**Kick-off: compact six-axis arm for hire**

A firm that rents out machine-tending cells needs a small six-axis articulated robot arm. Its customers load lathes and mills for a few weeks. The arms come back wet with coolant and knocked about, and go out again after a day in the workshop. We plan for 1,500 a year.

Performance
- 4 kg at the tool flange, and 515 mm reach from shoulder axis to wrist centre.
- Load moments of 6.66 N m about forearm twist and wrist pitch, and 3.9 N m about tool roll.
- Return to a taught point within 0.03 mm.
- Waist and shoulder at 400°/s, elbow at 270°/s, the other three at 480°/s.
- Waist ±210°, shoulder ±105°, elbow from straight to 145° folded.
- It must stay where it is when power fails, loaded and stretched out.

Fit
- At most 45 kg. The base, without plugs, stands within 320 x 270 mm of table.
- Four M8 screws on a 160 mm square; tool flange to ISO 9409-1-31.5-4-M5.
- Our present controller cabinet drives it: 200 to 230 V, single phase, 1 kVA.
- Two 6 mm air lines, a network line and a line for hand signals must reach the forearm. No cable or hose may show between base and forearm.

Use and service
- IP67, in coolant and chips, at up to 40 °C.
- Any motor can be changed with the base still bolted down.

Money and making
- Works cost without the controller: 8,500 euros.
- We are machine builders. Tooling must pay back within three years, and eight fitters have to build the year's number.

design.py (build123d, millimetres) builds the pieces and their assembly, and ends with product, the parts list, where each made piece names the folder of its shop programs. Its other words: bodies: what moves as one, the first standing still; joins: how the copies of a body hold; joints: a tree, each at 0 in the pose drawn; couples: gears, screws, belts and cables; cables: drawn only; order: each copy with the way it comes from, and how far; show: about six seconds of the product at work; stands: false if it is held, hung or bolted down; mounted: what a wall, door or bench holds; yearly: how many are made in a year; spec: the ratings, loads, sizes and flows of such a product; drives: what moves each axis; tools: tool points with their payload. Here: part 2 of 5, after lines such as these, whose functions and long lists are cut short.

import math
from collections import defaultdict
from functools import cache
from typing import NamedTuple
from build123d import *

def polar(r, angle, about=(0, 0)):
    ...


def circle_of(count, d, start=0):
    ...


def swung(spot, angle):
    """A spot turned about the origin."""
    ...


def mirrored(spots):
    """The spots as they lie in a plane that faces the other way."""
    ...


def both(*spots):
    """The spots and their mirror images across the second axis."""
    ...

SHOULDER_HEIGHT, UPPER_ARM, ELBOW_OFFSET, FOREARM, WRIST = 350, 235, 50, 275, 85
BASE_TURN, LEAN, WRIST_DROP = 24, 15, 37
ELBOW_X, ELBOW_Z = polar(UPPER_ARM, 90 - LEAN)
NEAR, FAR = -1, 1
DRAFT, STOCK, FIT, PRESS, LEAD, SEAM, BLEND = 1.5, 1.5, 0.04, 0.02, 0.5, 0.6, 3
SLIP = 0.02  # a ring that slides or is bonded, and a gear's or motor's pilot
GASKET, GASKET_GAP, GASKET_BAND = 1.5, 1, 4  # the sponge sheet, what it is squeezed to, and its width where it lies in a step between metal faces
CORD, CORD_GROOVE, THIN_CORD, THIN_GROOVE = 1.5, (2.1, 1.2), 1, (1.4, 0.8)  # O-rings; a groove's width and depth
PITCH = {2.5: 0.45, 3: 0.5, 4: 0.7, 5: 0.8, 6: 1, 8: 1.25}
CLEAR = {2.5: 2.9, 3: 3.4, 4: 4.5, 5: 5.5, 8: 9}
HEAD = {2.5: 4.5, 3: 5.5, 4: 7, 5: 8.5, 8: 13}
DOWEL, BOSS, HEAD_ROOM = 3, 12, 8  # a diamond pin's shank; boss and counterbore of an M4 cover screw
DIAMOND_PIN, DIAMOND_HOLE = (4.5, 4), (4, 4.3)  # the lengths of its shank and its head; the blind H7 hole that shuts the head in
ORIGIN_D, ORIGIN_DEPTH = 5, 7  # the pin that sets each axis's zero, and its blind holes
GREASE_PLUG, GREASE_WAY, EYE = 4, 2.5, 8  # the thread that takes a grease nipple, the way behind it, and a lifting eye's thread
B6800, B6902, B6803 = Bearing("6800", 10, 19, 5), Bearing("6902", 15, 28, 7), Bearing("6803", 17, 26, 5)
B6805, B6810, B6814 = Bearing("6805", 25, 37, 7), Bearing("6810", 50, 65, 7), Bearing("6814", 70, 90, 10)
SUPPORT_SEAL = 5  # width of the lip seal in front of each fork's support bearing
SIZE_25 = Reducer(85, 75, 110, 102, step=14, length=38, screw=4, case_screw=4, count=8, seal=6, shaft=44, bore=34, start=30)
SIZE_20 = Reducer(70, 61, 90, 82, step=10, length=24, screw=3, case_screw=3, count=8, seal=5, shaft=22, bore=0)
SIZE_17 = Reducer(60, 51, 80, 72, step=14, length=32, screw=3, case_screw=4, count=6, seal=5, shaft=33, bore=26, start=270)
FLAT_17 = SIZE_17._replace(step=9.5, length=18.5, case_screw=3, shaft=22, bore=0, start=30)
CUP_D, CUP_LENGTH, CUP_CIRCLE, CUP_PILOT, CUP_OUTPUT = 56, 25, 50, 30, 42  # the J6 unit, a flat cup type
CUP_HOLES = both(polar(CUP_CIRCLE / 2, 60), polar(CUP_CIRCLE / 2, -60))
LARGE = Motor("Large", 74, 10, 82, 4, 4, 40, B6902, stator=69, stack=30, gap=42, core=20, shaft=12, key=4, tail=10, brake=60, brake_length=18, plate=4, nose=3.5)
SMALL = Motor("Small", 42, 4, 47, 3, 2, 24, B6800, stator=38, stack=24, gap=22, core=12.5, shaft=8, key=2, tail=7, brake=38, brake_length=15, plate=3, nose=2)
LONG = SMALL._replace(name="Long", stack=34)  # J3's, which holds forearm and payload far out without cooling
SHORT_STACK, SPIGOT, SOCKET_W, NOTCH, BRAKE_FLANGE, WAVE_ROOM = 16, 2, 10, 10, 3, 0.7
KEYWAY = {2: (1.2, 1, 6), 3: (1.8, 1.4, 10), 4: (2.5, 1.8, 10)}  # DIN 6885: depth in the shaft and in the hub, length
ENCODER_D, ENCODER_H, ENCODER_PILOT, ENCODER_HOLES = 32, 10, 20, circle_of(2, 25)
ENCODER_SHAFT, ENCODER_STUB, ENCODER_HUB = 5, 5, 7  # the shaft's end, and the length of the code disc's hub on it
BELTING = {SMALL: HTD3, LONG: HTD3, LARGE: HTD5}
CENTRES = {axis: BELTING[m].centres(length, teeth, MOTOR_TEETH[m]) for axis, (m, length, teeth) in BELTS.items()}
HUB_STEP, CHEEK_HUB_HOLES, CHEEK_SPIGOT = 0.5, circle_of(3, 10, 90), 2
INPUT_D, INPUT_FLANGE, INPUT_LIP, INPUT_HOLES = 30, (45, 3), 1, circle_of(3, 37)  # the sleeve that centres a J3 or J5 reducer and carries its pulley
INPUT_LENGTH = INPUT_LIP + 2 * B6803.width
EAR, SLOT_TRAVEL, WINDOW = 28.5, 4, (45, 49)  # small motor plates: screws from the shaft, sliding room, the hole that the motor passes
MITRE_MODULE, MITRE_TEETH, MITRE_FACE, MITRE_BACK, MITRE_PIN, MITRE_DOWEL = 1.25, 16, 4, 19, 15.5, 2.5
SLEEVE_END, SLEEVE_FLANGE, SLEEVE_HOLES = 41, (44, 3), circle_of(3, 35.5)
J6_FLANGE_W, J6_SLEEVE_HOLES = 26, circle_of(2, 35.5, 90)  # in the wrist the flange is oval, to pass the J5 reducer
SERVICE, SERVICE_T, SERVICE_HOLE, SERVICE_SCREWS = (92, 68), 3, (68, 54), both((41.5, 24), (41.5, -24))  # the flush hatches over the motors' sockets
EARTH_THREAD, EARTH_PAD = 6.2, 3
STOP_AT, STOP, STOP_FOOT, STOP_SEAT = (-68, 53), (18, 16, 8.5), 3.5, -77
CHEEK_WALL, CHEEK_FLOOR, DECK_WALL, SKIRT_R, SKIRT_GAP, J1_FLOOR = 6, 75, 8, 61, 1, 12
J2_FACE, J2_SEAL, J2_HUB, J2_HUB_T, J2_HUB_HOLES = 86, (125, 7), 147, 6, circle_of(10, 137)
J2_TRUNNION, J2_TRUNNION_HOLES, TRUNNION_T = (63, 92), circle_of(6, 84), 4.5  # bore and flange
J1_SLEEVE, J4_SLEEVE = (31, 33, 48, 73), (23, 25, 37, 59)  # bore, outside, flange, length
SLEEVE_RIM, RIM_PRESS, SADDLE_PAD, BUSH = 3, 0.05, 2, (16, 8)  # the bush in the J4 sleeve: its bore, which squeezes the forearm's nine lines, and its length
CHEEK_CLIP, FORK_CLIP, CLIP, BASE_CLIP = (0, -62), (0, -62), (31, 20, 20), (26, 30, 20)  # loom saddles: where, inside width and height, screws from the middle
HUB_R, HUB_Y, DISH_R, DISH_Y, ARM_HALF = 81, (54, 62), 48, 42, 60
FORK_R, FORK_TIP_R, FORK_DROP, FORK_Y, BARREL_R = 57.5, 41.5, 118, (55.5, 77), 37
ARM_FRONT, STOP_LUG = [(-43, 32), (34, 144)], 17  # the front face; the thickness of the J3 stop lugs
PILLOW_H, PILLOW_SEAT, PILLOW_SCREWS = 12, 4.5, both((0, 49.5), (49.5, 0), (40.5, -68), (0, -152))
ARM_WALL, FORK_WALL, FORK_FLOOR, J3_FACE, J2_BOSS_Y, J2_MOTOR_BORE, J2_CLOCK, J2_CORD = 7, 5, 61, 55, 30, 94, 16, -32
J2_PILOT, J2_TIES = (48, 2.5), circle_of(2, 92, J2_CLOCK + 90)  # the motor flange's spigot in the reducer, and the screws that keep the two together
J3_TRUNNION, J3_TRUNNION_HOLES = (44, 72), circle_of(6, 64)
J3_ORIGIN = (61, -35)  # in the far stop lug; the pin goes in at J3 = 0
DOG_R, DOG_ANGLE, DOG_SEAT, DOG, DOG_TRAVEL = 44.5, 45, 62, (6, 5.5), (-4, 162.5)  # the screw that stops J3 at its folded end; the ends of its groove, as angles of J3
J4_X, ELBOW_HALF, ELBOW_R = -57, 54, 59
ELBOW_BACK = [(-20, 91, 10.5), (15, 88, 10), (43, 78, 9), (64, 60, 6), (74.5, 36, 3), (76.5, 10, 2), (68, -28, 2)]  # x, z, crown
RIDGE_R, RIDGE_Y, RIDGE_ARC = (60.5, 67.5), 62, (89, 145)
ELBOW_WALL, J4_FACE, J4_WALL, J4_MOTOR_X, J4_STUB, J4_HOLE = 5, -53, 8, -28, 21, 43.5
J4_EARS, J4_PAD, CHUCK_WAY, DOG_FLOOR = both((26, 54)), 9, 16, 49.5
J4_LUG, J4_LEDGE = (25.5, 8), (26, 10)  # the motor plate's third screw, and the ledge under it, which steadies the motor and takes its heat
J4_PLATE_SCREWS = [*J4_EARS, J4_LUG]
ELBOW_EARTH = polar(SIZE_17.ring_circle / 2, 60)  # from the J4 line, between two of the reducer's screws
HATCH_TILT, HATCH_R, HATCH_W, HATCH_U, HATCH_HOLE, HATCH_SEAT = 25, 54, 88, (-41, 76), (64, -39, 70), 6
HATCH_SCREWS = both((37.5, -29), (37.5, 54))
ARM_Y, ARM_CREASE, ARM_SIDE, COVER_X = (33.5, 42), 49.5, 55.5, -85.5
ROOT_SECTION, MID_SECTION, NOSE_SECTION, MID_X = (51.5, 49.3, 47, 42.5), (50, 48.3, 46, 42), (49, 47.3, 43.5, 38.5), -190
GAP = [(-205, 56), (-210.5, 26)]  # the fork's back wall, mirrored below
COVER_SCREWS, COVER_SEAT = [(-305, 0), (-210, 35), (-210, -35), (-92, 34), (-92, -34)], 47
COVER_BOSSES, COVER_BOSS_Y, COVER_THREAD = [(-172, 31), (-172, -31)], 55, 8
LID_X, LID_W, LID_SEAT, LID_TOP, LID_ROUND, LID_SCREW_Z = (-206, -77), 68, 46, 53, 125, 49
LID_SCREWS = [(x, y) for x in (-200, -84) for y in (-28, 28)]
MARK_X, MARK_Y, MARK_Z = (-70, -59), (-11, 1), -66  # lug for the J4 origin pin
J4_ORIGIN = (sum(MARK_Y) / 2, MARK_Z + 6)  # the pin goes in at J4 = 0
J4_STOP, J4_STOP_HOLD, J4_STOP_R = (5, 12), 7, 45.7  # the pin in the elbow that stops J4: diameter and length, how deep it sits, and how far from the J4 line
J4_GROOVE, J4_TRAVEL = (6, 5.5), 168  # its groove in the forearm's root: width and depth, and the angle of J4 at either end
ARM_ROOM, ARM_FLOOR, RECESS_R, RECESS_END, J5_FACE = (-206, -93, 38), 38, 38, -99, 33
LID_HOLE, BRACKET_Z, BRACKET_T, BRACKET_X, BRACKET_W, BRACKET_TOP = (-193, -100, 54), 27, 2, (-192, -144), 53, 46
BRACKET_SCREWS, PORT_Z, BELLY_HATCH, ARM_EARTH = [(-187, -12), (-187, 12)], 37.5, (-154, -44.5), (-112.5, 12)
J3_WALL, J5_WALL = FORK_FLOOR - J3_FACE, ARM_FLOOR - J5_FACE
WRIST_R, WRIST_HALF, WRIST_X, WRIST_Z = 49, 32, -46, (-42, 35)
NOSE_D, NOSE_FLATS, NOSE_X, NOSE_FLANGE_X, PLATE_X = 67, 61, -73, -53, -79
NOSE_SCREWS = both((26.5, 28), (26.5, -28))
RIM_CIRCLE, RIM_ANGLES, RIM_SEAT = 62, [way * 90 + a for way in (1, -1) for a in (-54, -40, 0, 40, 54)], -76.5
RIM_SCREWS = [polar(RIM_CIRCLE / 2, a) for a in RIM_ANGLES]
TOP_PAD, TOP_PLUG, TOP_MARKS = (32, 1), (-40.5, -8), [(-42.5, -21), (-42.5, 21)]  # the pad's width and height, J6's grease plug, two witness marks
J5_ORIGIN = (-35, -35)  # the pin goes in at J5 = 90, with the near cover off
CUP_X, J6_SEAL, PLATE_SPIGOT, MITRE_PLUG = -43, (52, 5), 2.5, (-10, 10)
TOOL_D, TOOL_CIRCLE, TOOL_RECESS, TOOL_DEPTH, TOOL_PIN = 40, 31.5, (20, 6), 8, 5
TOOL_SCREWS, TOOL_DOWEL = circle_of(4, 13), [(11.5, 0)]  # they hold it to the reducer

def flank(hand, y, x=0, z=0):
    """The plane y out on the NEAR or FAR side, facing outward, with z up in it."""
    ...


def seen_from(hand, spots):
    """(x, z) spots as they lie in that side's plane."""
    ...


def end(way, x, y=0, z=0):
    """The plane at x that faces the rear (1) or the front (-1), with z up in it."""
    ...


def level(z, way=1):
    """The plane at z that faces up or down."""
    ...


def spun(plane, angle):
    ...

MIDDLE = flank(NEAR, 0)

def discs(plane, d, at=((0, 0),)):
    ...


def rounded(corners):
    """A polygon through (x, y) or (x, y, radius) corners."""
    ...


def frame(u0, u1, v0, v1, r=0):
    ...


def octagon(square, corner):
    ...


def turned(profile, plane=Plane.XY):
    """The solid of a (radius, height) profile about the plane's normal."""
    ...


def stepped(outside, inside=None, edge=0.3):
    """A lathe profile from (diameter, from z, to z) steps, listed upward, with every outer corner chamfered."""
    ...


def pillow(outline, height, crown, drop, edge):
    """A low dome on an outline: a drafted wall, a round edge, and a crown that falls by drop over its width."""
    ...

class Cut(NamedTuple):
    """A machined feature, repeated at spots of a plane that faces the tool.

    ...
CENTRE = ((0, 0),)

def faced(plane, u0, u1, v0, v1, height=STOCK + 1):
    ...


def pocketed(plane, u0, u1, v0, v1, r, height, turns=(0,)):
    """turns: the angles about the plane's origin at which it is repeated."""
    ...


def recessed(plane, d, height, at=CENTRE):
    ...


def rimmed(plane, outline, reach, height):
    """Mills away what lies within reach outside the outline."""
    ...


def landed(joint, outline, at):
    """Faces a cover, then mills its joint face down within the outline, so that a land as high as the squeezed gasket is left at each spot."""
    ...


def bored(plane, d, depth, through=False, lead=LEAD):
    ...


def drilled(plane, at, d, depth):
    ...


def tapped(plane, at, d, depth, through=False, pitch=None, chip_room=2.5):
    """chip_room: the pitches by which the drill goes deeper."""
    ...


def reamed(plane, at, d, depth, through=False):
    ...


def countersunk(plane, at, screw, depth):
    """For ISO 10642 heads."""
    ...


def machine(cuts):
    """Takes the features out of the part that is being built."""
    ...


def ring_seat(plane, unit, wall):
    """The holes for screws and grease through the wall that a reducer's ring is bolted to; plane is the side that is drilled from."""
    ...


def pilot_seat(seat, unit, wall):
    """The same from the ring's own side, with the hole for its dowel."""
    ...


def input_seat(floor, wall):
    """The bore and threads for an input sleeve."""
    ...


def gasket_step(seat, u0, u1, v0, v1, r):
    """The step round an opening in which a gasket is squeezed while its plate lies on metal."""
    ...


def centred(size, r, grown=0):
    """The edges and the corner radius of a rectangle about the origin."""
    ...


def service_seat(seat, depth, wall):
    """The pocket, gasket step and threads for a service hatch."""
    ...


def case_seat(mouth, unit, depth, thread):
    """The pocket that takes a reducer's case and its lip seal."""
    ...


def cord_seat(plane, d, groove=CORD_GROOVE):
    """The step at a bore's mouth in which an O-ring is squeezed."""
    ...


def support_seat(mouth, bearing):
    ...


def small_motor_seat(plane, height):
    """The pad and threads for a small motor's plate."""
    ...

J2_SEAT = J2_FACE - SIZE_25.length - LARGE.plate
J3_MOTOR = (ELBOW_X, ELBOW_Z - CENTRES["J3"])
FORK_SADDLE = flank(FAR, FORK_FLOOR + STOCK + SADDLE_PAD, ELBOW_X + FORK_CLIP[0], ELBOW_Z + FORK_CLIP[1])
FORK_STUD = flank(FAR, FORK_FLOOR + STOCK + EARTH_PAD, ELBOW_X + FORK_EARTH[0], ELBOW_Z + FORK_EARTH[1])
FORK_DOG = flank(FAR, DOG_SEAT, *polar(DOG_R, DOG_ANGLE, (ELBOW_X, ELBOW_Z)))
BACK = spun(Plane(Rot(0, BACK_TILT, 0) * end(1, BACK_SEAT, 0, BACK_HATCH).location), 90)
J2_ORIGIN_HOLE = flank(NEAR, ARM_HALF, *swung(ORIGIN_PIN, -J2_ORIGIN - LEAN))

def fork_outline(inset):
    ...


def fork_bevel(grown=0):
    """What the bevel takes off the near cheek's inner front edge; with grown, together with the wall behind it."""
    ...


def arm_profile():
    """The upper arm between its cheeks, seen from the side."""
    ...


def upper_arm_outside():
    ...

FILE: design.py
@cache
def upper_arm_room():
    shoulder = HUB_Y[1] - SUPPORT_SEAL - B6814.width
    with BuildPart() as room:
        extrude(offset(arm_profile(), -ARM_WALL, mode=Mode.PRIVATE), HUB_Y[0] - 1, taper=DRAFT)
        fillet(room.faces().sort_by(Axis.Y)[0].edges(), 4)
        with BuildSketch(flank(NEAR, FORK_FLOOR + STOCK, ELBOW_X, ELBOW_Z)):
            add(fork_outline(FORK_WALL))
            with Locations(*PILLOW_SCREWS):
                Circle(BOSS / 2, mode=Mode.SUBTRACT)
        extrude(amount=FORK_Y[1] - FORK_FLOOR + 2)
        add(fork_bevel(FORK_WALL - 1), mode=Mode.SUBTRACT)
        mirror(about=Plane.XZ)
        extrude(BACK.offset(-7) * frame(*centred(SERVICE, 6, 4)), 12, mode=Mode.SUBTRACT)
        extrude(BACK.offset(-9) * frame(*centred(SERVICE_HOLE, 6)), 16)
        extrude(discs(J2_ORIGIN_HOLE, BOSS + 2), -ORIGIN_DEPTH - 6, mode=Mode.SUBTRACT)
        extrude(discs(FORK_STUD, BOSS), -EARTH_PAD - 1, mode=Mode.SUBTRACT)
        extrude(discs(flank(NEAR, J2_BOSS_Y), SIZE_25.case + 10), 30, mode=Mode.SUBTRACT)
        extrude(discs(flank(FAR, shoulder - 3), B6814.d + 12), 14, mode=Mode.SUBTRACT)
        extrude(discs(FORK_SADDLE, 9, both((CLIP[2], 0))), -SADDLE_PAD - 1, mode=Mode.SUBTRACT)
        extrude(discs(flank(NEAR, FORK_FLOOR - 10, *J3_MOTOR), BOSS, both((EAR, 0))), 11, mode=Mode.SUBTRACT)
        r, out = SIZE_25.case / 2 - STOCK, HUB_Y[1] + 2
        tail = J2_SEAT - LARGE.brake_end  # the motor's bore runs on along the front wall, past the motor's corner
        add(turned([(0, tail), (J2_MOTOR_BORE / 2, tail), (J2_MOTOR_BORE / 2, J2_SEAT + STOCK), (r, J2_SEAT + STOCK), (r, out), (0, out)], MIDDLE))
        r = B6814.d / 2 - STOCK
        add(turned([(0, shoulder - 4), (r - 2, shoulder - 4), (r - 2, shoulder + STOCK), (r, shoulder + STOCK), (r, out), (0, out)], flank(FAR, 0)))
        extrude(flank(NEAR, 45, *J3_MOTOR) * frame(-WINDOW[0] / 2, WINDOW[0] / 2, -WINDOW[1] / 2, WINDOW[1] / 2, 6), 20)
        extrude(flank(FAR, 45, *J3_MOTOR) * frame(-22, 22, -24, 22, 12), 20)  # the loom climbs out here
        extrude(discs(flank(NEAR, FORK_Y[0] - 4, ELBOW_X, ELBOW_Z), INPUT_D - 2 * STOCK), 14)
        extrude(discs(flank(FAR, FORK_Y[0] - 4, ELBOW_X, ELBOW_Z), B6810.bore - 2 * STOCK), 14)
    return room.part


def upper_arm_cuts():
    near, far = [flank(hand, FORK_FLOOR, ELBOW_X, ELBOW_Z) for hand in (NEAR, FAR)]
    rims = [flank(hand, FORK_Y[1], ELBOW_X, ELBOW_Z) for hand in (NEAR, FAR)]
    wall, reach = J3_WALL, SIZE_20.ring / 2 + 2
    return [
        *[faced(rim, -FORK_R - 2, FORK_R + 2, -FORK_DROP - FORK_TIP_R - 2, FORK_R + 2) for rim in rims],
        *[tapped(rim, PILLOW_SCREWS, 4, 8.5) for rim in rims],
        *case_seat(flank(NEAR, HUB_Y[1]), SIZE_25, HUB_Y[1] - J2_SEAT, 8.5),
        recessed(near, SIZE_20.ring + 2, STOCK + 1),
        *ring_seat(near, SIZE_20, wall + 2),
        *input_seat(near, wall + 2),
        reamed(J2_ORIGIN_HOLE, CENTRE, ORIGIN_D, ORIGIN_DEPTH),
        *small_motor_seat(flank(NEAR, FORK_FLOOR, *J3_MOTOR), STOCK + 1),
        support_seat(flank(FAR, HUB_Y[1]), B6814),
        recessed(far, J3_TRUNNION[1] + 2, STOCK + 1),
        cord_seat(far, B6810.bore),
        bored(far.offset(-CORD_GROOVE[1]), B6810.bore, wall - CORD_GROOVE[1], True),
        tapped(far, J3_TRUNNION_HOLES, 3, wall, True),
        tapped(FORK_SADDLE, both((CLIP[2], 0)), 3, 5),
        tapped(FORK_STUD, CENTRE, 4, EARTH_THREAD),
        recessed(FORK_DOG, HEAD[8] + 1, STOCK),
        tapped(FORK_DOG, CENTRE, 8, DOG_SEAT - FORK_Y[0], True),
        reamed(flank(FAR, FORK_Y[0] + STOP_LUG, ELBOW_X, ELBOW_Z), seen_from(FAR, [J3_ORIGIN]), ORIGIN_D, STOP_LUG, True),
        *service_seat(BACK, 7, 7),
        pocketed(level(ELBOW_Z - reach), ELBOW_X - reach - 10, ELBOW_X + reach + 10, -J3_FACE, -J3_FACE + 21, 10, 2 * reach),  # the J3 reducer's seat, inside the fork
    ]


def make_upper_arm():
    with BuildPart() as arm:
        add(upper_arm_outside())
        add(upper_arm_room(), mode=Mode.SUBTRACT)
        machine(upper_arm_cuts())
    return arm.part


@cache
def pillow_outside():
    """An upper arm cover, with its joint face on z = 0 about the J3 axis."""
    return Pos(0, 0, -STOCK) * pillow(fork_outline(0.5), PILLOW_H + STOCK, 28, 5, 4)


@cache
def pillow_room():
    with BuildPart() as room:
        add(Pos(0, 0, -STOCK - 1) * pillow(fork_outline(FORK_WALL), PILLOW_H + STOCK - 2, 24, 4.4, 2))
        extrude(discs(level(-STOCK - 2), BOSS, PILLOW_SCREWS), PILLOW_H + 4, taper=-2 * DRAFT, mode=Mode.SUBTRACT)
    return room.part


def pillow_cuts():
    return [
        *landed(level(0, -1), fork_outline(-2), PILLOW_SCREWS),
        recessed(level(PILLOW_SEAT), HEAD_ROOM, PILLOW_H - PILLOW_SEAT, PILLOW_SCREWS),
        drilled(level(PILLOW_SEAT), PILLOW_SCREWS, CLEAR[4], PILLOW_SEAT + GASKET_GAP),
    ]


def make_upper_arm_cover():
    with BuildPart() as cover:
        add(pillow_outside())
        add(pillow_room(), mode=Mode.SUBTRACT)
        machine(pillow_cuts())
    return cover.part


# ================================================================ Elbow

J3_SEAT = J3_FACE - SIZE_20.length
J4_MOTOR = (J4_MOTOR_X, 0, ELBOW_OFFSET - CENTRES["J4"])
HATCH = Plane(Rot(0, -HATCH_TILT, 0) * end(1, HATCH_R).location)
J4_PADS, ELBOW_STUD = end(1, J4_MOTOR_X - SMALL.plate), end(1, J4_FACE + J4_WALL, ELBOW_EARTH[0], ELBOW_OFFSET + ELBOW_EARTH[1])
J3_ORIGIN_HOLE = flank(FAR, ELBOW_HALF, *swung(J3_ORIGIN, 90 + LEAN))


def elbow_outline(y, inset):
    """The elbow seen from the side at y; its back is crowned."""
    crown = 1 - (y / ARM_CREASE) ** 2
    back = [Vector(x, z) + (Vector(x, z).normalized() if x > 0 else Vector(0, 1)) * (rise * crown - inset) for x, z, rise in ELBOW_BACK]
    belly = ELBOW_R + 2 * crown - 0.5 - inset
    with BuildSketch(flank(NEAR, -y)) as outline:
        with BuildLine():
            top = Spline((J4_X - 10, back[0].Y), *back, polar(belly, -80), tangents=[(1, 0), polar(1, -170)])
            low = ThreePointArc(top @ 1, polar(belly, -130), polar(belly, -168))
            Polyline(low @ 1, (J4_X - 10, 20), top @ 0)
        make_face()
    return outline.sketch


@cache
def elbow_form(inset):
    with BuildPart() as form:
        loft([elbow_outline(y, inset) for y in (-ELBOW_HALF - 1, 0, ELBOW_HALF + 1)])
    return form.part


def elbow_front(x, inset):
    """The elbow seen from the front: flat sides that lean in at the top."""
    half = ELBOW_HALF - inset
    with BuildSketch(end(1, x)) as section:
        with BuildLine():
            wall = Polyline((0, -70), (half, -70), (half, ELBOW_OFFSET + 8))
            bow = TangentArc(wall @ 1, (half - 10, 110), tangent=(0, 1))
            Polyline(bow @ 1, (0, 110), (0, -70))
        make_face()
        mirror(about=Plane.YZ)
    return section.sketch


def dog_groove():
    """The arc in the elbow's far side in which the point of the J3 stop screw runs."""
    first, last = [DOG_ANGLE + 90 + LEAN - angle for angle in DOG_TRAVEL[::-1]]
    spare = math.degrees(1.5 / DOG_R)
    with BuildPart() as groove:
        with BuildSketch(flank(NEAR, -DOG_FLOOR)):
            SlotArc(Edge.make_circle(DOG_R, start_angle=first + spare, end_angle=last), DOG[0] + 3)
        extrude(amount=DOG_FLOOR - ELBOW_HALF - 1, taper=-DRAFT)
    return groove.part


@cache
def elbow_outside():
    with BuildPart() as elbow:
        add(elbow_form(0))
        extrude(elbow_front(J4_X + SEAM / 2 - STOCK, 0), 150, mode=Mode.INTERSECT)
        with BuildSketch(flank(NEAR, ARM_CREASE)):  # J3 stop ridge
            Circle(RIDGE_R[1])
            Circle(RIDGE_R[0] - 0.4, mode=Mode.SUBTRACT)
            Polygon((0, 0), polar(100, RIDGE_ARC[0]), polar(100, RIDGE_ARC[1]), align=None, mode=Mode.INTERSECT)
        ridge = extrude(amount=RIDGE_Y - ARM_CREASE, taper=DRAFT)
        mirror(ridge, Plane.XZ)
        roots = [e for e in elbow.edges() if abs(abs((e @ 0.5).Y) - ELBOW_HALF) < 1 and (e @ 0.5).Z > 20]
        fillet([e for e in roots if abs(math.hypot((e @ 0.5).X, (e @ 0.5).Z) - RIDGE_R[1]) < 0.3], BLEND)
        extrude(flank(NEAR, 30) * frame(-5, 14, 88, 95.3), 14, taper=8)  # seat for a level
        add(dog_groove(), mode=Mode.SUBTRACT)
        extrude(HATCH.offset(STOCK) * frame(-HATCH_W / 2 + 1, HATCH_W / 2 - 1, -100, 100), 50, mode=Mode.SUBTRACT)
    return elbow.part


@cache
def elbow_room():
    shoulder, wall = ELBOW_HALF - SUPPORT_SEAL - B6810.width, J4_FACE + J4_WALL
    with BuildPart() as room:
        add(elbow_form(ELBOW_WALL))
        extrude(elbow_front(wall, ELBOW_WALL + 1), 150, mode=Mode.INTERSECT)
        extrude(HATCH.offset(-ELBOW_WALL) * frame(-60, 60, -100, 100), 50, mode=Mode.SUBTRACT)
        extrude(discs(flank(NEAR, J3_SEAT - 8), SIZE_20.case + 8), 30, mode=Mode.SUBTRACT)
        extrude(discs(end(1, wall, 0, ELBOW_OFFSET), HEAD_ROOM, SIZE_17.ring_holes[-1:]), -2 * wall)  # the way of one of J4's screws past that boss
        extrude(discs(flank(FAR, shoulder - 2.5), B6810.d + 10), 30, mode=Mode.SUBTRACT)
        extrude(discs(HATCH, BOSS, HATCH_SCREWS), -14, mode=Mode.SUBTRACT)
        extrude(discs(flank(FAR, DOG_FLOOR - 4), 2 * DOG_R + 18), 10, mode=Mode.SUBTRACT)
        extrude(discs(J3_ORIGIN_HOLE, BOSS + 2), -ORIGIN_DEPTH - 6, mode=Mode.SUBTRACT)
        with BuildSketch(J4_PADS.offset(STOCK)):
            with Locations(*J4_EARS):
                Circle(J4_PAD / 2)
            with Locations(J4_LUG):
                SlotOverall(*J4_LEDGE, rotation=90)
        extrude(amount=-17, mode=Mode.SUBTRACT)
        extrude(HATCH.offset(-ELBOW_WALL - 1) * frame(-HATCH_HOLE[0] / 2, HATCH_HOLE[0] / 2, *HATCH_HOLE[1:], 8), ELBOW_WALL + 5)
        extrude(HATCH * frame(-HATCH_HOLE[0] / 2, HATCH_HOLE[0] / 2, HATCH_SCREWS[-1][1] - 8, HATCH_SCREWS[-1][1] + 8), -15)  # the motor's plate passes the upper bosses
        extrude(discs(J4_PADS.offset(STOCK), CHUCK_WAY, J4_PLATE_SCREWS), HATCH_R - J4_MOTOR_X + 10)  # a slim chuck's way to the pads
        extrude(discs(end(1, J4_X - 4, 0, ELBOW_OFFSET), J4_HOLE), wall - J4_X + 5)
        r, out = SIZE_20.case / 2 - STOCK, ELBOW_HALF + 2
        add(turned([(0, J3_SEAT - 9), (r - 8, J3_SEAT - 9), (r - 8, J3_SEAT + STOCK), (r, J3_SEAT + STOCK), (r, out), (0, out)], MIDDLE))
        r = B6810.d / 2 - STOCK
        add(turned([(0, shoulder - 4), (r - 1.5, shoulder - 4), (r - 1.5, shoulder + STOCK), (r, shoulder + STOCK), (r, out), (0, out)], flank(FAR, 0)))
    return room.part


def elbow_cuts():
    nose = end(-1, J4_X + SEAM / 2, 0, ELBOW_OFFSET)
    seat, (ear, height) = end(-1, J4_FACE, 0, ELBOW_OFFSET), J4_EARS[1]
    reach = J4_LEDGE[0] / 2 + 5.5
    return [
        faced(nose, -ELBOW_HALF - 2, ELBOW_HALF + 2, -80, 56),
        bored(nose, SIZE_17.ring, J4_FACE - J4_X - SEAM / 2),
        *pilot_seat(seat, SIZE_17, J4_WALL),
        tapped(seat, mirrored([ELBOW_EARTH]), 4, J4_WALL, True),
        reamed(nose, mirrored([J4_ORIGIN]), ORIGIN_D, ORIGIN_DEPTH),
        reamed(nose, [(0, J4_STOP_R)], J4_STOP[0] - PRESS, J4_STOP_HOLD + 0.5),
        *case_seat(flank(NEAR, ELBOW_HALF), SIZE_20, ELBOW_HALF - J3_SEAT, 7),
        support_seat(flank(FAR, ELBOW_HALF), B6810),
        reamed(J3_ORIGIN_HOLE, CENTRE, ORIGIN_D, ORIGIN_DEPTH),
        pocketed(HATCH, -HATCH_W / 2 - 0.4, HATCH_W / 2 + 0.4, -70, 104, 10, 45),
        tapped(HATCH, HATCH_SCREWS, 4, 7),
        pocketed(J4_PADS, -ear - 5.5, ear + 5.5, height - 10.5, height + 10.5, 10.5, 60),  # levels the pads for the motor's plate
        pocketed(J4_PADS, ear - 15.5, ear + 5.5, J4_LUG[1] - reach, J4_LUG[1] + reach, 10.5, 60),  # and the ledge with them
        tapped(J4_PADS, J4_PLATE_SCREWS, 4, 8.5),
    ]


def make_elbow():
    with BuildPart() as elbow:
        add(elbow_outside())
        add(elbow_room(), mode=Mode.SUBTRACT)
        machine(elbow_cuts())
    return elbow.part


def hatch_form(wall):
    """The elbow's rear cover with its joint face on z = 0: the outside, or with a wall the inside."""
    half, reach = HATCH_W / 2 - wall, HATCH_U if wall else (HATCH_U[0] - 30, HATCH_U[1] + 30)
    with BuildPart() as form:
        add(HATCH.offset(GASKET_GAP).location.inverse() * elbow_form(wall))
        extrude(level(-STOCK - bool(wall)) * frame(-half, half, *reach, 9 - wall), 50, taper=DRAFT, mode=Mode.INTERSECT)
        if wall:
            extrude(discs(level(-STOCK - 2), BOSS + 2, HATCH_SCREWS), 40, taper=-DRAFT, mode=Mode.SUBTRACT)
    return form.part


def hatch_cuts():
    return [
        *landed(level(0, -1), frame(-HATCH_W / 2 - 2, HATCH_W / 2 + 2, HATCH_U[0] - 16, HATCH_U[1] + 12), HATCH_SCREWS),
        recessed(level(HATCH_SEAT), HEAD_ROOM, 20, HATCH_SCREWS),
        drilled(level(HATCH_SEAT), HATCH_SCREWS, CLEAR[4], HATCH_SEAT + GASKET_GAP),
    ]


def make_elbow_cover():
    with BuildPart() as cover:
        add(hatch_form(0))
        add(hatch_form(3.2), mode=Mode.SUBTRACT)
        machine(hatch_cuts())
    return cover.part


# ================================================================ Forearm

J4_SEAT = J4_FACE - SIZE_17.length
MOTOR_X = {NEAR: CENTRES["J5"] - FOREARM, FAR: CENTRES["J6"] - FOREARM}
BELLY = Plane((BELLY_HATCH[0], 0, BELLY_HATCH[1]), x_dir=(1, 0, 0), z_dir=(0, 0, -1))
ARM_STUD, BELLY_WALL = spun(Plane((*ARM_EARTH, -ARM_ROOM[2])), 90), -BELLY_HATCH[1] - ARM_ROOM[2]
PIN_X, PIN_Z = swung(J5_ORIGIN, 90)
COVER_STOPS = [(PIN_X - FOREARM, way * PIN_Z) for way in (1, -1)]  # bosses under the gasket; one takes the J5 origin pin


def forearm_section(x, heights, half=False):
    """Crowned above, below and at both sides; half: only what lies above the J4 line."""
    top, *steps = heights
    slope = [(ARM_Y[0] / 2, 0.75 * top + 0.25 * steps[0]), *zip((*ARM_Y, ARM_CREASE), steps)]
    crown = [(-y, z) for y, z in slope[::-1]] + [(0, top)] + slope
    with BuildSketch(end(1, x)) as section:
        with BuildLine():
            roof = Spline(*crown)
            keel = Spline(*[(-y, -z) for y, z in crown])
            ThreePointArc(roof @ 1, (ARM_SIDE, 0), keel @ 0)
            ThreePointArc(keel @ 1, (-ARM_SIDE, 0), roof @ 0)
        make_face()
        if half:
            Rectangle(3 * ARM_SIDE, 2 * top, align=(Align.CENTER, Align.MIN), mode=Mode.INTERSECT)
    return section.sketch


@cache
def forearm_form():
    """The forearm together with its side covers."""
    with BuildPart() as form:
        loft([forearm_section(J4_X - SEAM / 2 + STOCK, ROOT_SECTION), forearm_section(MID_X, MID_SECTION), forearm_section(-FOREARM, NOSE_SECTION)])
        revolve(forearm_section(-FOREARM, NOSE_SECTION, half=True), Axis((-FOREARM, 0, 0), (0, -1, 0)), 180)
    return form.part


def recess_outline():
    """The belt room in a side of the forearm, and in its cover."""
    with BuildSketch() as outline:
        add(frame(-FOREARM - RECESS_R, RECESS_END, -RECESS_R, RECESS_R, RECESS_R - 0.5))
        add(frame(-FOREARM, RECESS_END, -RECESS_R, RECESS_R, 12))
        with Locations(*COVER_SCREWS, *COVER_STOPS):
            Circle(BOSS / 2 - 0.5, mode=Mode.SUBTRACT)
        with Locations((COVER_SCREWS[0][0] - BOSS / 2, 0)):
            Rectangle(BOSS, BOSS - 1, mode=Mode.SUBTRACT)
    return outline.sketch


@cache
def forearm_outside():
    with BuildPart() as arm:
        add(forearm_form())
        for hand in (NEAR, FAR):
            extrude(flank(hand, ARM_Y[1] + STOCK, COVER_X - STOCK - 150) * frame(-150, 150, -60, 60), 20, taper=-DRAFT, mode=Mode.SUBTRACT)
        fork = [(-340, GAP[0][1]), GAP[0], (*GAP[1], 30), (GAP[1][0], -GAP[1][1], 30), (GAP[0][0], -GAP[0][1]), (-340, -GAP[0][1])]
        extrude(MIDDLE * rounded(fork), ARM_Y[0], both=True, mode=Mode.SUBTRACT)
        extrude(discs(flank(NEAR, ARM_Y[0], -FOREARM), FLAT_17.ring + 2), -STOCK - 0.5)
        extrude(discs(flank(FAR, ARM_Y[0], -FOREARM), SLEEVE_FLANGE[0]), J5_FACE - ARM_Y[0])  # boss for the sleeve's screws
        with BuildPart() as lug:
            for y in MARK_Y:
                extrude(MIDDLE * frame(*MARK_X, MARK_Z, -45, 2), -y, taper=DRAFT)
    return arm.part

@cache
def forearm_room():
    x0, x1, z = ARM_ROOM
    with BuildPart() as room:
        extrude(end(1, x0) * frame(-J5_FACE, J5_FACE, -z, z, 8), x1 - x0)
        fillet(room.faces().filter_by(Axis.X).edges(), 3)
        extrude(discs(level(z + 1), BOSS, LID_SCREWS[:2]), -9, mode=Mode.SUBTRACT)
        extrude(discs(end(1, x1 - 3.5), 8, SIZE_17.case_holes), 5, mode=Mode.SUBTRACT)
        extrude(level(BRACKET_Z + STOCK) * frame(x0 - 5, BRACKET_SCREWS[0][0] + 6, -J5_FACE - 1, J5_FACE + 1), -5 - STOCK, mode=Mode.SUBTRACT)  # shelf for the bracket
        extrude(level(z - 1) * frame(*LID_HOLE[:2], -LID_HOLE[2] / 2, LID_HOLE[2] / 2, 6), LID_TOP - z + 2)
        extrude(BELLY * frame(*centred(SERVICE_HOLE, 6)), 8, both=True)
        for hand, x in MOTOR_X.items():
            extrude(discs(flank(hand, ARM_FLOOR - 10, x), BOSS - 1, [(0, -EAR), (0, EAR)]), 8, mode=Mode.SUBTRACT)
            extrude(flank(hand, J5_FACE - 6, x) * frame(-WINDOW[1] / 2 + 1, WINDOW[1] / 2 - 1, -WINDOW[0] / 2, WINDOW[0] / 2, 6), 14)
            extrude(flank(NEAR, -hand * (ARM_FLOOR + STOCK)) * recess_outline(), -hand * 6)
        extrude(discs(flank(NEAR, J5_FACE - 3, -FOREARM), INPUT_D - 2 * STOCK), 11)
        extrude(discs(flank(FAR, J5_FACE - 3, -FOREARM), B6805.bore - 2 * STOCK), 11)
        r = SIZE_17.case / 2 - STOCK
        add(turned([(0, x1 - 1), (J4_SLEEVE[0] / 2 + 8, x1 - 1), (J4_SLEEVE[0] / 2 + 3, x1 + 3), (J4_SLEEVE[0] / 2 + 3, J4_SEAT + STOCK), (r, J4_SEAT + STOCK), (r, J4_X + 4), (0, J4_X + 4)], end(1, 0)))
    return room.part


def stop_groove():
    """The arc in the forearm's root in which the J4 stop pin runs."""
    r, half, first, last = J4_STOP_R, J4_GROOVE[0] / 2, 90 - J4_TRAVEL, 90 + J4_TRAVEL
    with BuildSketch() as outline:
        with BuildLine():
            ThreePointArc(polar(r + half, first), polar(r + half, 90), polar(r + half, last))
            ThreePointArc(polar(r + half, last), polar(half, last + 90, polar(r, last)), polar(r - half, last))
            ThreePointArc(polar(r - half, last), polar(r - half, 90), polar(r - half, first))
            ThreePointArc(polar(r - half, first), polar(half, first - 90, polar(r, first)), polar(r + half, first))
        make_face()
    return outline.sketch


def forearm_cuts():
    root, near, far = end(1, J4_X - SEAM / 2), flank(NEAR, ARM_FLOOR, -FOREARM), flank(FAR, ARM_FLOOR, -FOREARM)
    wall, reach = J5_WALL, FLAT_17.ring / 2 + 2
    lid = level(LID_SEAT)
    cuts = [
        faced(root, -ARM_SIDE - 2, ARM_SIDE + 2, -55, 55),
        *case_seat(root, SIZE_17, J4_X - SEAM / 2 - J4_SEAT, 8.1),
        bored(end(1, J4_SEAT), J4_SLEEVE[2], SLEEVE_RIM),
        reamed(end(1, MARK_X[1]), [J4_ORIGIN], ORIGIN_D, MARK_X[1] - MARK_X[0], True),
        Cut("groove", end(1, J4_X - SEAM / 2 - J4_GROOVE[1]), CENTRE, J4_GROOVE[0], J4_GROOVE[1] + 0.5, outline=stop_groove()),
    ]
    for hand, x in MOTOR_X.items():
        seam = flank(hand, ARM_Y[1], (COVER_X - 330) / 2)
        cuts += [
            pocketed(seam, -(COVER_X + 330) / 2, (COVER_X + 330) / 2, -62, 62, 10, ARM_SIDE - ARM_Y[1] + 1),
            tapped(flank(hand, ARM_Y[1]), seen_from(hand, COVER_SCREWS[1:]), 4, 8.1),
            tapped(flank(hand, ARM_Y[1]), seen_from(hand, COVER_SCREWS[:1]), 4, 6.2, chip_room=1.5),
            *small_motor_seat(spun(flank(hand, ARM_FLOOR, x), 90), STOCK + 1),
        ]
    return cuts + [
        recessed(near, INPUT_FLANGE[0] + 2, 5),
        recessed(near, 6, 5, FLAT_17.ring_holes + FLAT_17.grease),
        *ring_seat(near, FLAT_17, wall + 2),
        *input_seat(near, wall + 2),
        reamed(flank(NEAR, ARM_Y[1]), COVER_STOPS[:1], ORIGIN_D, ARM_Y[1] - ARM_Y[0], True),
        recessed(far, SLEEVE_FLANGE[0] + 2, 5),
        cord_seat(far, B6805.bore),
        bored(far.offset(-CORD_GROOVE[1]), B6805.bore, wall - CORD_GROOVE[1], True),
        tapped(far, SLEEVE_HOLES, 3, wall, True),
        pocketed(lid, LID_X[0] - 8, LID_X[1] + 0.5, -LID_W / 2 - 0.5, LID_W / 2 + 0.5, 6, 9),
        gasket_step(lid, *LID_HOLE[:2], -LID_HOLE[2] / 2, LID_HOLE[2] / 2, 6),
        tapped(lid, LID_SCREWS, 4, 8.5),
        *service_seat(BELLY, 8, BELLY_WALL),
        tapped(-ARM_STUD.offset(-BELLY_WALL), CENTRE, 4, BELLY_WALL, True),  # the earth screw's thread, under the hatch
        pocketed(level(BRACKET_Z), BRACKET_X[0] - 0.5, BRACKET_X[0] + 16, -BRACKET_W / 2 - 0.5, BRACKET_W / 2 + 0.5, 6, STOCK + 1),
        tapped(level(BRACKET_Z), BRACKET_SCREWS, 3, 5, True),
        pocketed(level(-reach), -FOREARM - reach - 10, -FOREARM + reach + 10, -J5_FACE, -J5_FACE + 21, 10, 2 * reach),  # the J5 reducer's seat, inside the fork
    ]


def make_forearm():
    with BuildPart() as arm:
        add(forearm_outside())
        add(forearm_room(), mode=Mode.SUBTRACT)
        machine(forearm_cuts())
    return arm.part


COVER_JOINT = ARM_Y[1] + GASKET_GAP


@cache
def side_cover_outside():
    """A forearm cover, where it lies on the near side."""
    with BuildPart() as cover:
        add(forearm_form())
        extrude(flank(NEAR, COVER_JOINT - STOCK) * frame(-340, COVER_X - SEAM / 2, -60, 60), 20, taper=DRAFT, mode=Mode.INTERSECT)
        extrude(discs(flank(NEAR, COVER_SEAT), BOSS, COVER_BOSSES), COVER_BOSS_Y - COVER_SEAT, taper=10)  # seats for the user's cable clamps
    return cover.part


@cache
def side_cover_room():
    start, crown = COVER_JOINT - STOCK - 1, ARM_SIDE - 3
    with BuildSketch(end(1, -FOREARM)) as half:
        with BuildLine():
            wall = Polyline((-crown, 0), (-start, 0), (-start, RECESS_R + 0.5), (-COVER_SEAT, RECESS_R - 2))
            TangentArc((-crown, 0), wall @ 1, tangent=(0, 1))
        make_face()
    with BuildPart() as room:
        revolve(half.sketch, Axis((-FOREARM, 0, 0), (0, -1, 0)), 180)
        extrude(room.faces().filter_by(Axis.X).sort_by(Axis.X)[-1:], FOREARM + RECESS_END + 2, dir=(1, 0, 0))
        extrude(flank(NEAR, start) * frame(-340, RECESS_END, -60, 60), 20, taper=2 * DRAFT, mode=Mode.INTERSECT)
        extrude(discs(flank(NEAR, start - 1), BOSS - 1, COVER_SCREWS + COVER_STOPS), 20, taper=-2 * DRAFT, mode=Mode.SUBTRACT)
        extrude(discs(flank(NEAR, COVER_BOSS_Y - COVER_THREAD - 3.5), BOSS - 3, COVER_BOSSES), 12, taper=-2 * DRAFT, mode=Mode.SUBTRACT)
    return room.part


def side_cover_cuts():
    seat = flank(NEAR, COVER_SEAT)
    return [
        *landed(spun(flank(FAR, -COVER_JOINT), 180), offset(side_seam_outline(), 2, kind=Kind.INTERSECTION, mode=Mode.PRIVATE), COVER_SCREWS),
        recessed(seat, HEAD_ROOM + 0.5, 9, COVER_SCREWS),
        drilled(seat, COVER_SCREWS, CLEAR[4], COVER_SEAT - ARM_Y[1]),
        tapped(flank(NEAR, COVER_BOSS_Y), COVER_BOSSES, 4, COVER_THREAD),
    ]


def make_forearm_cover():
    with BuildPart() as cover:
        add(side_cover_outside())
        add(side_cover_room(), mode=Mode.SUBTRACT)
        machine(side_cover_cuts())
    return cover.part


def lid_form(wall):
    """The forearm's lid in place: its outside, or with a wall its inside."""
    outline = frame(*LID_HOLE[:2], -LID_HOLE[2] / 2, LID_HOLE[2] / 2, 8) if wall else frame(*LID_X, -LID_W / 2, LID_W / 2, 7)
    with BuildPart() as form:
        extrude(level(LID_SEAT - STOCK - bool(wall)) * outline, 12, taper=10)
        extrude(discs(end(1, LID_X[0] - 1, 0, LID_TOP - LID_ROUND), 2 * (LID_ROUND - wall)), 140, mode=Mode.INTERSECT)
    return form.part


def lid_cuts():
    seat = level(LID_SCREW_Z)
    return [
        faced(level(LID_SEAT, -1), -LID_X[1] - 2, -LID_X[0] + 2, -LID_W / 2 - 2, LID_W / 2 + 2),
        recessed(seat, HEAD_ROOM, 4, LID_SCREWS),
        drilled(seat, LID_SCREWS, CLEAR[4], LID_SCREW_Z - LID_SEAT),
    ]


def make_forearm_lid():
    with BuildPart() as lid:
        add(lid_form(0))
        add(lid_form(3.2), mode=Mode.SUBTRACT)
        machine(lid_cuts())
    return lid.part


# ================================================================ Wrist

J5_SEAT = J5_FACE - FLAT_17.length
PAD_Z, BELLY_Z = WRIST_Z[1] + 0.5 + TOP_PAD[1], -WRIST_R - 0.5


@cache
def wrist_outside():
    with BuildPart() as wrist:
        with BuildSketch(MIDDLE):
            Circle(WRIST_R + 0.5)
            add(frame(WRIST_X - STOCK - 2.5, 0, WRIST_Z[0] - 0.5, WRIST_Z[1] + 0.5))
        extrude(amount=WRIST_HALF, both=True, taper=1)
        extrude(MIDDLE * frame(WRIST_X - STOCK - 2.5, -WRIST_R / 2, WRIST_Z[1] - 5, PAD_Z + 0.1), TOP_PAD[0] / 2, both=True, taper=1)
    return wrist.part


@cache
def wrist_room():
    shoulder = WRIST_HALF - SUPPORT_SEAL - B6805.width
    with BuildPart() as room:
        with BuildSketch(flank(NEAR, J5_SEAT - 11)):  # gear room
            Circle(WRIST_R - 6)
            add(frame(-WRIST_R, -MITRE_BACK + 1, -WRIST_R, WRIST_R), mode=Mode.SUBTRACT)
        extrude(amount=-(J5_SEAT - 11) - shoulder + 3)
        fillet(room.edges(), 3)
        r, out = FLAT_17.case / 2 - STOCK, WRIST_HALF + 2
        add(turned([(0, -5), (17, -5), (17, J5_SEAT + STOCK), (r, J5_SEAT + STOCK), (r, out), (0, out)], MIDDLE))
        r = B6805.d / 2 - STOCK
        add(turned([(0, 0), (r - 1.5, 0), (r - 1.5, shoulder + STOCK), (r, shoulder + STOCK), (r, out), (0, out)], flank(FAR, 0)))
        extrude(discs(end(-1, -10), B6805.bore - 2 * STOCK), 44)
    return room.part


def wrist_cuts():
    front, seat, flange = end(-1, WRIST_X), end(-1, CUP_X), end(-1, SLEEVE_FLANGE[1] - SLEEVE_END)
    half, long, top = J6_FLANGE_W / 2 + 0.2, SLEEVE_FLANGE[0] / 2 + 0.2, level(PAD_Z)
    return [
        faced(front, -WRIST_HALF - 2, WRIST_HALF + 2, WRIST_Z[0] - 2, WRIST_Z[1] + 4, 6),
        bored(front, CUP_D, CUP_X - WRIST_X),
        pocketed(flange, -half, half, -long, long + 2.5, half, 9),  # longer at the top, where the grease comes in
        bored(flange, B6805.bore, SLEEVE_END - SLEEVE_FLANGE[1] - MITRE_BACK + 3, True, 0.3),
        tapped(seat, CUP_HOLES, 3, 7),
        tapped(flange, J6_SLEEVE_HOLES, 3, 6.5),
        tapped(front, NOSE_SCREWS, 3, 6.5),
        *case_seat(flank(NEAR, WRIST_HALF), FLAT_17, WRIST_HALF - J5_SEAT, 8),
        reamed(flank(NEAR, WRIST_HALF), [J5_ORIGIN], ORIGIN_D, ORIGIN_DEPTH),
        support_seat(flank(FAR, WRIST_HALF), B6805),
        tapped(top, [TOP_PLUG], GREASE_PLUG, 9.5),
        countersunk(top, [TOP_PLUG], GREASE_PLUG, 16)._replace(d=GREASE_PLUG - PITCH[GREASE_PLUG]),  # the grease way to the J6 reducer
        drilled(level(WRIST_Z[1] + 0.2), TOP_MARKS, 2.5, 0.3),
        tapped(level(BELLY_Z, -1), mirrored([MITRE_PLUG]), GREASE_PLUG, 8.5, True),  # and to the mitre gears
    ]


def make_wrist():
    with BuildPart() as wrist:
        add(wrist_outside())
        add(wrist_room(), mode=Mode.SUBTRACT)
        machine(wrist_cuts())
    return wrist.part


def nose_outline(grown=0):
    with BuildSketch() as outline:
        Circle(NOSE_D / 2 + grown)
        Rectangle(NOSE_FLATS + 2 * grown, 2 * NOSE_D, mode=Mode.INTERSECT)
    return outline.sketch


@cache
def nose_outside():
    with BuildPart() as nose:
        extrude(end(-1, WRIST_X + STOCK) * frame(-WRIST_HALF + 0.3, WRIST_HALF - 0.3, *WRIST_Z, 3), WRIST_X + STOCK - NOSE_FLANGE_X, taper=DRAFT)
        extrude(end(-1, NOSE_FLANGE_X) * nose_outline(0.5), NOSE_FLANGE_X - NOSE_X + STOCK, taper=DRAFT)
    return nose.part


@cache
def nose_room():
    with BuildPart() as room:
        extrude(discs(end(-1, WRIST_X + STOCK + 1), CUP_D - 2), WRIST_X - NOSE_X + 2 * STOCK + 2, taper=DRAFT)
    return room.part


def nose_cuts():
    back, front = end(1, WRIST_X), end(-1, NOSE_X)
    return [
        faced(back, -WRIST_HALF - 2, WRIST_HALF + 2, WRIST_Z[0] - 2, WRIST_Z[1] + 2),
        cord_seat(back, CUP_D, THIN_GROOVE),
        drilled(back, NOSE_SCREWS, CLEAR[3], WRIST_X - NOSE_FLANGE_X),
        faced(front, -NOSE_D / 2 - 2, NOSE_D / 2 + 2, -NOSE_D / 2 - 2, NOSE_D / 2 + 2),
        bored(front, CUP_D + FIT, WRIST_X - NOSE_X, True),
        tapped(front, RIM_SCREWS, 2.5, 7.5),
    ]


def make_nose_ring():
    with BuildPart() as nose:
        add(nose_outside())
        add(nose_room(), mode=Mode.SUBTRACT)
        machine(nose_cuts())
    return nose.part


# ================================================================ Turned, milled and sheet pieces


def lathe_piece(profile, cuts=()):
    with BuildPart() as piece:
        add(turned(profile))
        machine(cuts)
    return piece.part


def flat_piece(outline, thickness, cuts=()):
    with BuildPart() as piece:
        extrude(outline, thickness)
        machine(cuts)
    return piece.part


def pierced(outline, *holes, windows=()):
    """An outline less windows and (diameter, spots) holes."""
    with BuildSketch() as sheet:
        add(outline)
        for window in windows:
            add(window, mode=Mode.SUBTRACT)
        for d, at in holes:
            with Locations(*at):
                Circle(d / 2, mode=Mode.SUBTRACT)
    return sheet.sketch


def bent(x0, x1, z, top, t):
    """The edge of a sheet that is bent up at x1, with an inner radius of its thickness."""
    return rounded([(x0, z), (x1, z, 2 * t), (x1, top), (x1 - t, top), (x1 - t, z + t, t), (x0, z + t)])


def seal_plate_profile():
    length, floor = NOSE_X - PLATE_X, J6_SEAL[1] - PLATE_SPIGOT
    return stepped([(CUP_D - FIT, -PLATE_SPIGOT, 0), (NOSE_D, 0, length)], [(J6_SEAL[0], -PLATE_SPIGOT, floor), (TOOL_D + 0.6, floor, length)], LEAD)


def seal_plate_cuts():
    seat, r, half = level(NOSE_X - RIM_SEAT), RIM_CIRCLE / 2, NOSE_FLATS / 2
    return [
        pocketed(seat, r - 2.5, r + 8, -2.5, 2.5, 2.5, 4, RIM_ANGLES),
        drilled(seat, RIM_SCREWS, CLEAR[2.5], NOSE_X - RIM_SEAT + 1),
        pocketed(level(-0.5), half, half + 10, -24, 24, 5, 9, (0, 180)),
    ]


def make_seal_plate():
    return lathe_piece(seal_plate_profile(), seal_plate_cuts())


TOOL_LENGTH, TOOL_SPIGOT, TOOL_SEAT = WRIST + CUP_X - CUP_LENGTH, 1.5, 11.5


def tool_flange_profile():
    """The tool's face is z = 0."""
    low, (d, depth) = -TOOL_LENGTH - TOOL_SPIGOT, TOOL_RECESS
    return stepped([(CUP_PILOT - FIT, low, -TOOL_LENGTH), (TOOL_D, -TOOL_LENGTH, 0)], [(0, low, -depth), (d, -depth, 0)], LEAD)


def tool_flange_cuts():
    return [
        recessed(level(-TOOL_SEAT), 6, TOOL_SEAT - TOOL_RECESS[1] + 0.5, TOOL_SCREWS),
        drilled(level(-TOOL_SEAT), TOOL_SCREWS, CLEAR[3], TOOL_LENGTH + TOOL_SPIGOT - TOOL_SEAT),
        tapped(level(0), circle_of(4, TOOL_CIRCLE, 45), 5, TOOL_DEPTH),
        reamed(level(0), [polar(TOOL_CIRCLE / 2, 90)], TOOL_PIN, TOOL_DEPTH),
        reamed(level(-TOOL_LENGTH - TOOL_SPIGOT, -1), mirrored(TOOL_DOWEL), DOWEL - PRESS, DIAMOND_PIN[0] + 0.5),
    ]


def make_tool_flange():
    return lathe_piece(tool_flange_profile(), tool_flange_cuts())


def stop_block_cuts():
    return [pocketed(level(STOP_FOOT), -6, STOP[0] / 2 + 6, -STOP[1] / 2 - 6, 5.5, 5, STOP[2]), drilled(level(STOP_FOOT), CENTRE, CLEAR[5], STOP_FOOT)]


def make_stop_block():
    return flat_piece(frame(-STOP[0] / 2, STOP[0] / 2, -STOP[1] / 2, STOP[1] / 2), STOP[2], stop_block_cuts())




def j2_hub_profile():
    """z = 0 lies on the cheek's floor."""
    ring = J2_FACE - CHEEK_FLOOR
    outside = [(J2_SEAL[0] - FIT, -2, 0), (J2_HUB, 0, J2_HUB_T), (J2_SEAL[0] - 1, J2_HUB_T, ring + J2_HUB_T)]
    return stepped(outside, [(SIZE_25.case + 2, -2, ring - 4), (SIZE_25.ring, ring - 4, ring), (0, ring, ring + J2_HUB_T)], LEAD)


def j2_hub_cuts():
    top = level(J2_FACE - CHEEK_FLOOR + J2_HUB_T)
    return [drilled(level(J2_HUB_T), J2_HUB_HOLES, CLEAR[4], J2_HUB_T), *ring_seat(top, SIZE_25, J2_HUB_T), reamed(top, SIZE_25.dowel, DOWEL - PRESS, J2_HUB_T, True)]


def make_j2_hub():
    return lathe_piece(j2_hub_profile(), j2_hub_cuts())


def j2_flange_profile():
    """Its spigot centres the motor in the reducer itself; its rim is clear of the casting."""
    top = LARGE.plate + J2_PILOT[1]
    return stepped([(SIZE_25.case - 0.4, 0, LARGE.plate), (J2_PILOT[0] - SLIP, LARGE.plate, top)], [(LARGE.pilot, 0, top)])


def j2_flange_cuts():
    top = level(LARGE.plate)
    return [
        drilled(top, SIZE_25.case_holes, CLEAR[4], LARGE.plate),
        countersunk(spun(top, J2_CLOCK), LARGE.front_holes, LARGE.screw, LARGE.plate),
        countersunk(level(0, -1), mirrored(J2_TIES), 3, LARGE.plate),
    ]


def make_j2_flange():
    return lathe_piece(j2_flange_profile(), j2_flange_cuts())


TRUNNIONS = {
    "J2": (B6814, *J2_TRUNNION, CHEEK_FLOOR - HUB_Y[1], J2_TRUNNION_HOLES),
    "J3": (B6810, *J3_TRUNNION, FORK_FLOOR - ELBOW_HALF, J3_TRUNNION_HOLES),
}


def trunnion_pin(axis, stock=0):
    """Diameter and ends of the ground pin on which a fork's support bearing floats, and its seal runs."""
    bearing, _, _, reach, _ = TRUNNIONS[axis]
    return bearing.bore - SLIP + 2 * stock, -reach - SUPPORT_SEAL - bearing.width, 0


def trunnion_profile(axis, stock=0):
    """It is hollow, to let the loom through."""
    (_, bore, flange, _, _), pin = TRUNNIONS[axis], trunnion_pin(axis, stock)
    return stepped([pin, (flange, 0, TRUNNION_T)], [(bore, pin[1], TRUNNION_T)], 1)


def trunnion_cuts(axis):
    return [drilled(level(TRUNNION_T), TRUNNIONS[axis][-1], CLEAR[3], TRUNNION_T)]


def make_j2_trunnion():
    return lathe_piece(trunnion_profile("J2"), trunnion_cuts("J2"))


def make_j3_trunnion():
    return lathe_piece(trunnion_profile("J3"), trunnion_cuts("J3"))


def cable_sleeve_profile(bore, outside, flange, length):
    """Keeps the loom off a reducer's hollow shaft; its rim is pressed into the link, and the reducer's case holds it flat. Both mouths are flared."""
    top, r = length - SLEEVE_RIM, bore / 2
    flared = [(r + 0.5, top), (r, top - 2), (r, 0), (r + 0.6, -1.8), (r + 2, -SLEEVE_RIM)]
    return [*stepped([(flange + RIM_PRESS, -SLEEVE_RIM, 0), (outside, 0, top)])[:-4], (outside / 2, top), *flared]


def make_j1_sleeve():
    return lathe_piece(cable_sleeve_profile(*J1_SLEEVE))


def make_j4_sleeve():
    return lathe_piece(cable_sleeve_profile(*J4_SLEEVE))


def motor_outline(motor):
    return rounded(octagon(motor.square, motor.corner))


def housing_cuts(motor):
    rear, seat = level(-motor.length, -1), level(-motor.bearing.width, -1)
    half = motor.square / 2
    return [
        faced(rear, -half - 1, half + 1, -half - 1, half + 1),
        recessed(seat, motor.stator - 4, motor.length),
        bored(rear, motor.stator + FIT, motor.length - motor.bearing.width - 2),
        bored(seat, motor.bearing.d + SLIP, motor.bearing.width),
        pocketed(rear.offset(-NOTCH), -SOCKET_W / 2 - 0.2, SOCKET_W / 2 + 0.2, half - 9, half + 6, 3, NOTCH + 1),
        tapped(rear, mirrored(motor.rear_holes), motor.screw, 11),
        faced(level(motor.nose), -half - 1, half + 1, -half - 1, half + 1),
        bored(level(motor.nose), motor.brake_pilot, motor.nose, True),  # J2's takes a shaft seal
        rimmed(level(0), discs(Plane.XY, motor.pilot - SLIP), half * 1.3 - motor.pilot / 2 + 1, motor.nose + 0.5),
        tapped(level(0), motor.front_holes, motor.screw, 2 * motor.screw + 2),
    ]


def housing_outside(motor):
    with BuildPart() as housing:
        extrude(level(-motor.length - STOCK) * motor_outline(motor), motor.length + 2 * STOCK, taper=0.6)
        extrude(discs(level(STOCK), motor.pilot + 2 * STOCK), motor.nose, taper=2 * DRAFT)
    return housing.part


def housing_room(motor):
    r, seat, rear, floor = motor.stator / 2 - STOCK, motor.bearing.d / 2 - STOCK, -motor.length - STOCK - 1, -motor.bearing.width - STOCK
    return turned([(0, rear), (r, rear), (r - 1.5, floor, 2), (seat, floor), (seat - 0.5, -STOCK), (0, -STOCK)])


def motor_housing(motor):
    with BuildPart() as housing:
        add(housing_outside(motor))
        add(housing_room(motor), mode=Mode.SUBTRACT)
        machine(housing_cuts(motor))
    return housing.part


def shield_cuts(motor):
    nose, half, seat = level(SPIGOT - motor.length), motor.square / 2, motor.bearing.width + WAVE_ROOM
    return [
        faced(level(-motor.shield_end, -1), -half - 1, half + 1, -half - 1, half + 1),
        faced(nose, -half - 1, half + 1, -half - 1, half + 1),
        rimmed(level(-motor.length), discs(Plane.XY, motor.stator), half * 1.3 - motor.stator / 2 + 1, SPIGOT + 1),
        bored(nose, motor.bearing.d + SLIP, seat),
        bored(level(-motor.shield_end, -1), motor.brake_pilot, motor.shield_end - motor.length + SPIGOT - seat, True),
        drilled(level(-motor.length), motor.rear_holes, CLEAR[motor.screw], motor.shield_end - motor.length),
    ]


def shield_outside(motor):
    with BuildPart() as shield:
        extrude(level(-motor.shield_end - STOCK) * motor_outline(motor), motor.shield_end - motor.length + SPIGOT + 2 * STOCK, taper=DRAFT)
    return shield.part


def motor_shield(motor):
    with BuildPart() as shield:
        add(shield_outside(motor))
        machine(shield_cuts(motor))
    return shield.part


def stub_length(motor):
    """The keyed end of a shaft, a little shorter than the pulley that is clamped on it."""
    return HUB_STEP + BELTING[motor].flange + BELTING[motor].face - 0.3


def key_floor(motor, shoulder):
    return Plane((motor.shaft / 2 - KEYWAY[motor.key][0], 0, shoulder + stub_length(motor) / 2), x_dir=(0, 0, 1), z_dir=(1, 0, 0))


def stub_cuts(motor, shoulder):
    (depth, _, length), floor = KEYWAY[motor.key], key_floor(motor, shoulder)
    return [tapped(level(shoulder + stub_length(motor)), CENTRE, motor.screw, 2 * motor.screw + 2), pocketed(floor, -length / 2, length / 2, -motor.key / 2, motor.key / 2, motor.key / 2, depth + 0.5)]


def shaft_profile(motor, stock=0):
    """With stock: as turned, before the bearing seats are ground."""
    seat, width, inner = motor.bearing.bore + PRESS / 2 + 2 * stock, motor.bearing.width, SPIGOT - motor.length
    tail = [(ENCODER_SHAFT - SLIP, -motor.brake_end - ENCODER_STUB, -motor.brake_end), (motor.tail, -motor.brake_end, inner - width)]
    return stepped([*tail, (seat, inner - width, inner), (motor.core, inner, -width), (seat, -width, motor.plate), (motor.shaft - FIT / 2, motor.plate, motor.plate + stub_length(motor))])


def shaft_cuts(motor):
    """The thread for the code disc, the keyed end, and the flat on the tail that the brake's hub slides on."""
    flat = Plane((0.4 * motor.tail, 0, 0), x_dir=(0, 0, 1), z_dir=(1, 0, 0))
    tip = level(-motor.brake_end - ENCODER_STUB, -1)
    return [tapped(tip, CENTRE, 2.5, ENCODER_STUB), *stub_cuts(motor, motor.plate), pocketed(flat, -motor.brake_end - ENCODER_H - 2, -motor.shield_end, -7, 7, 3, 0.1 * motor.tail + 0.5)]


def motor_shaft(motor):
    return lathe_piece(shaft_profile(motor), shaft_cuts(motor))


def make_large_motor_housing():
    return motor_housing(LARGE)


def make_small_motor_housing():
    return motor_housing(SMALL)


def make_long_motor_housing():
    return motor_housing(LONG)


def make_large_motor_shield():
    return motor_shield(LARGE)


def make_small_motor_shield():
    return motor_shield(SMALL)


def make_large_motor_shaft():
    return motor_shaft(LARGE)


def make_small_motor_shaft():
    return motor_shaft(SMALL)


def make_long_motor_shaft():
    return motor_shaft(LONG)


def mitre_shaft_profile(stock=0):
    """z = 0 is where the two mitre axes cross."""
    d = SMALL.shaft - FIT / 2
    return stepped([(d, MITRE_BACK - 10, MITRE_BACK), (B6800.bore + PRESS / 2 + 2 * stock, MITRE_BACK, SLEEVE_END), (d, SLEEVE_END, SLEEVE_END + stub_length(SMALL))])


def mitre_shaft_cuts():
    return [*stub_cuts(SMALL, SLEEVE_END), reamed(end(1, SMALL.shaft / 2, 0, MITRE_PIN), CENTRE, MITRE_DOWEL - PRESS, SMALL.shaft, True)]


def make_mitre_shaft():
    return lathe_piece(mitre_shaft_profile(), mitre_shaft_cuts())


def mitre_sleeve_seats(stock=0):
    """What is ground, as diameter and ends; a bore's diameter is negative. The outer ring behind the gear is bonded against its shoulder; the other one floats."""
    seat, width = B6800.d + SLIP - 2 * stock, B6800.width
    return (B6805.bore - SLIP + 2 * stock, MITRE_BACK, SLEEVE_END - SLEEVE_FLANGE[1]), (-seat, MITRE_BACK, MITRE_BACK + width), (-seat, SLEEVE_END - width - LEAD, SLEEVE_END)


def mitre_sleeve_profile(stock=0):
    barrel, *seats = mitre_sleeve_seats(stock)
    fixed, floating = [(-d, *ends) for d, *ends in seats]
    return stepped([barrel, (SLEEVE_FLANGE[0], barrel[2], SLEEVE_END)], [fixed, (B6800.d - 3, fixed[2], floating[1]), floating])


def mitre_sleeve_cuts():
    return [countersunk(level(SLEEVE_END), SLEEVE_HOLES, 3, SLEEVE_FLANGE[1])]


def make_mitre_sleeve():
    return lathe_piece(mitre_sleeve_profile(), mitre_sleeve_cuts())


def j6_sleeve_cuts():
    top, oval = level(SLEEVE_END), frame(*centred((J6_FLANGE_W, SLEEVE_FLANGE[0] - 0.4), J6_FLANGE_W / 2 - 0.2))
    return [rimmed(top.offset(-SLEEVE_FLANGE[1] - 0.5), oval, 10, SLEEVE_FLANGE[1] + 1), countersunk(top, J6_SLEEVE_HOLES, 3, SLEEVE_FLANGE[1])]


def make_j6_sleeve():
    return lathe_piece(mitre_sleeve_profile(), j6_sleeve_cuts())


def input_sleeve_seats(stock=0):
    """What is ground: the barrel, which reaches through the cheek into the reducer's ring, and the bearings' seat."""
    low = INPUT_FLANGE[1] - INPUT_LENGTH
    return (INPUT_D - SLIP + 2 * stock, low, 0), (2 * stock - B6803.d - SLIP, low, INPUT_FLANGE[1] - INPUT_LIP)
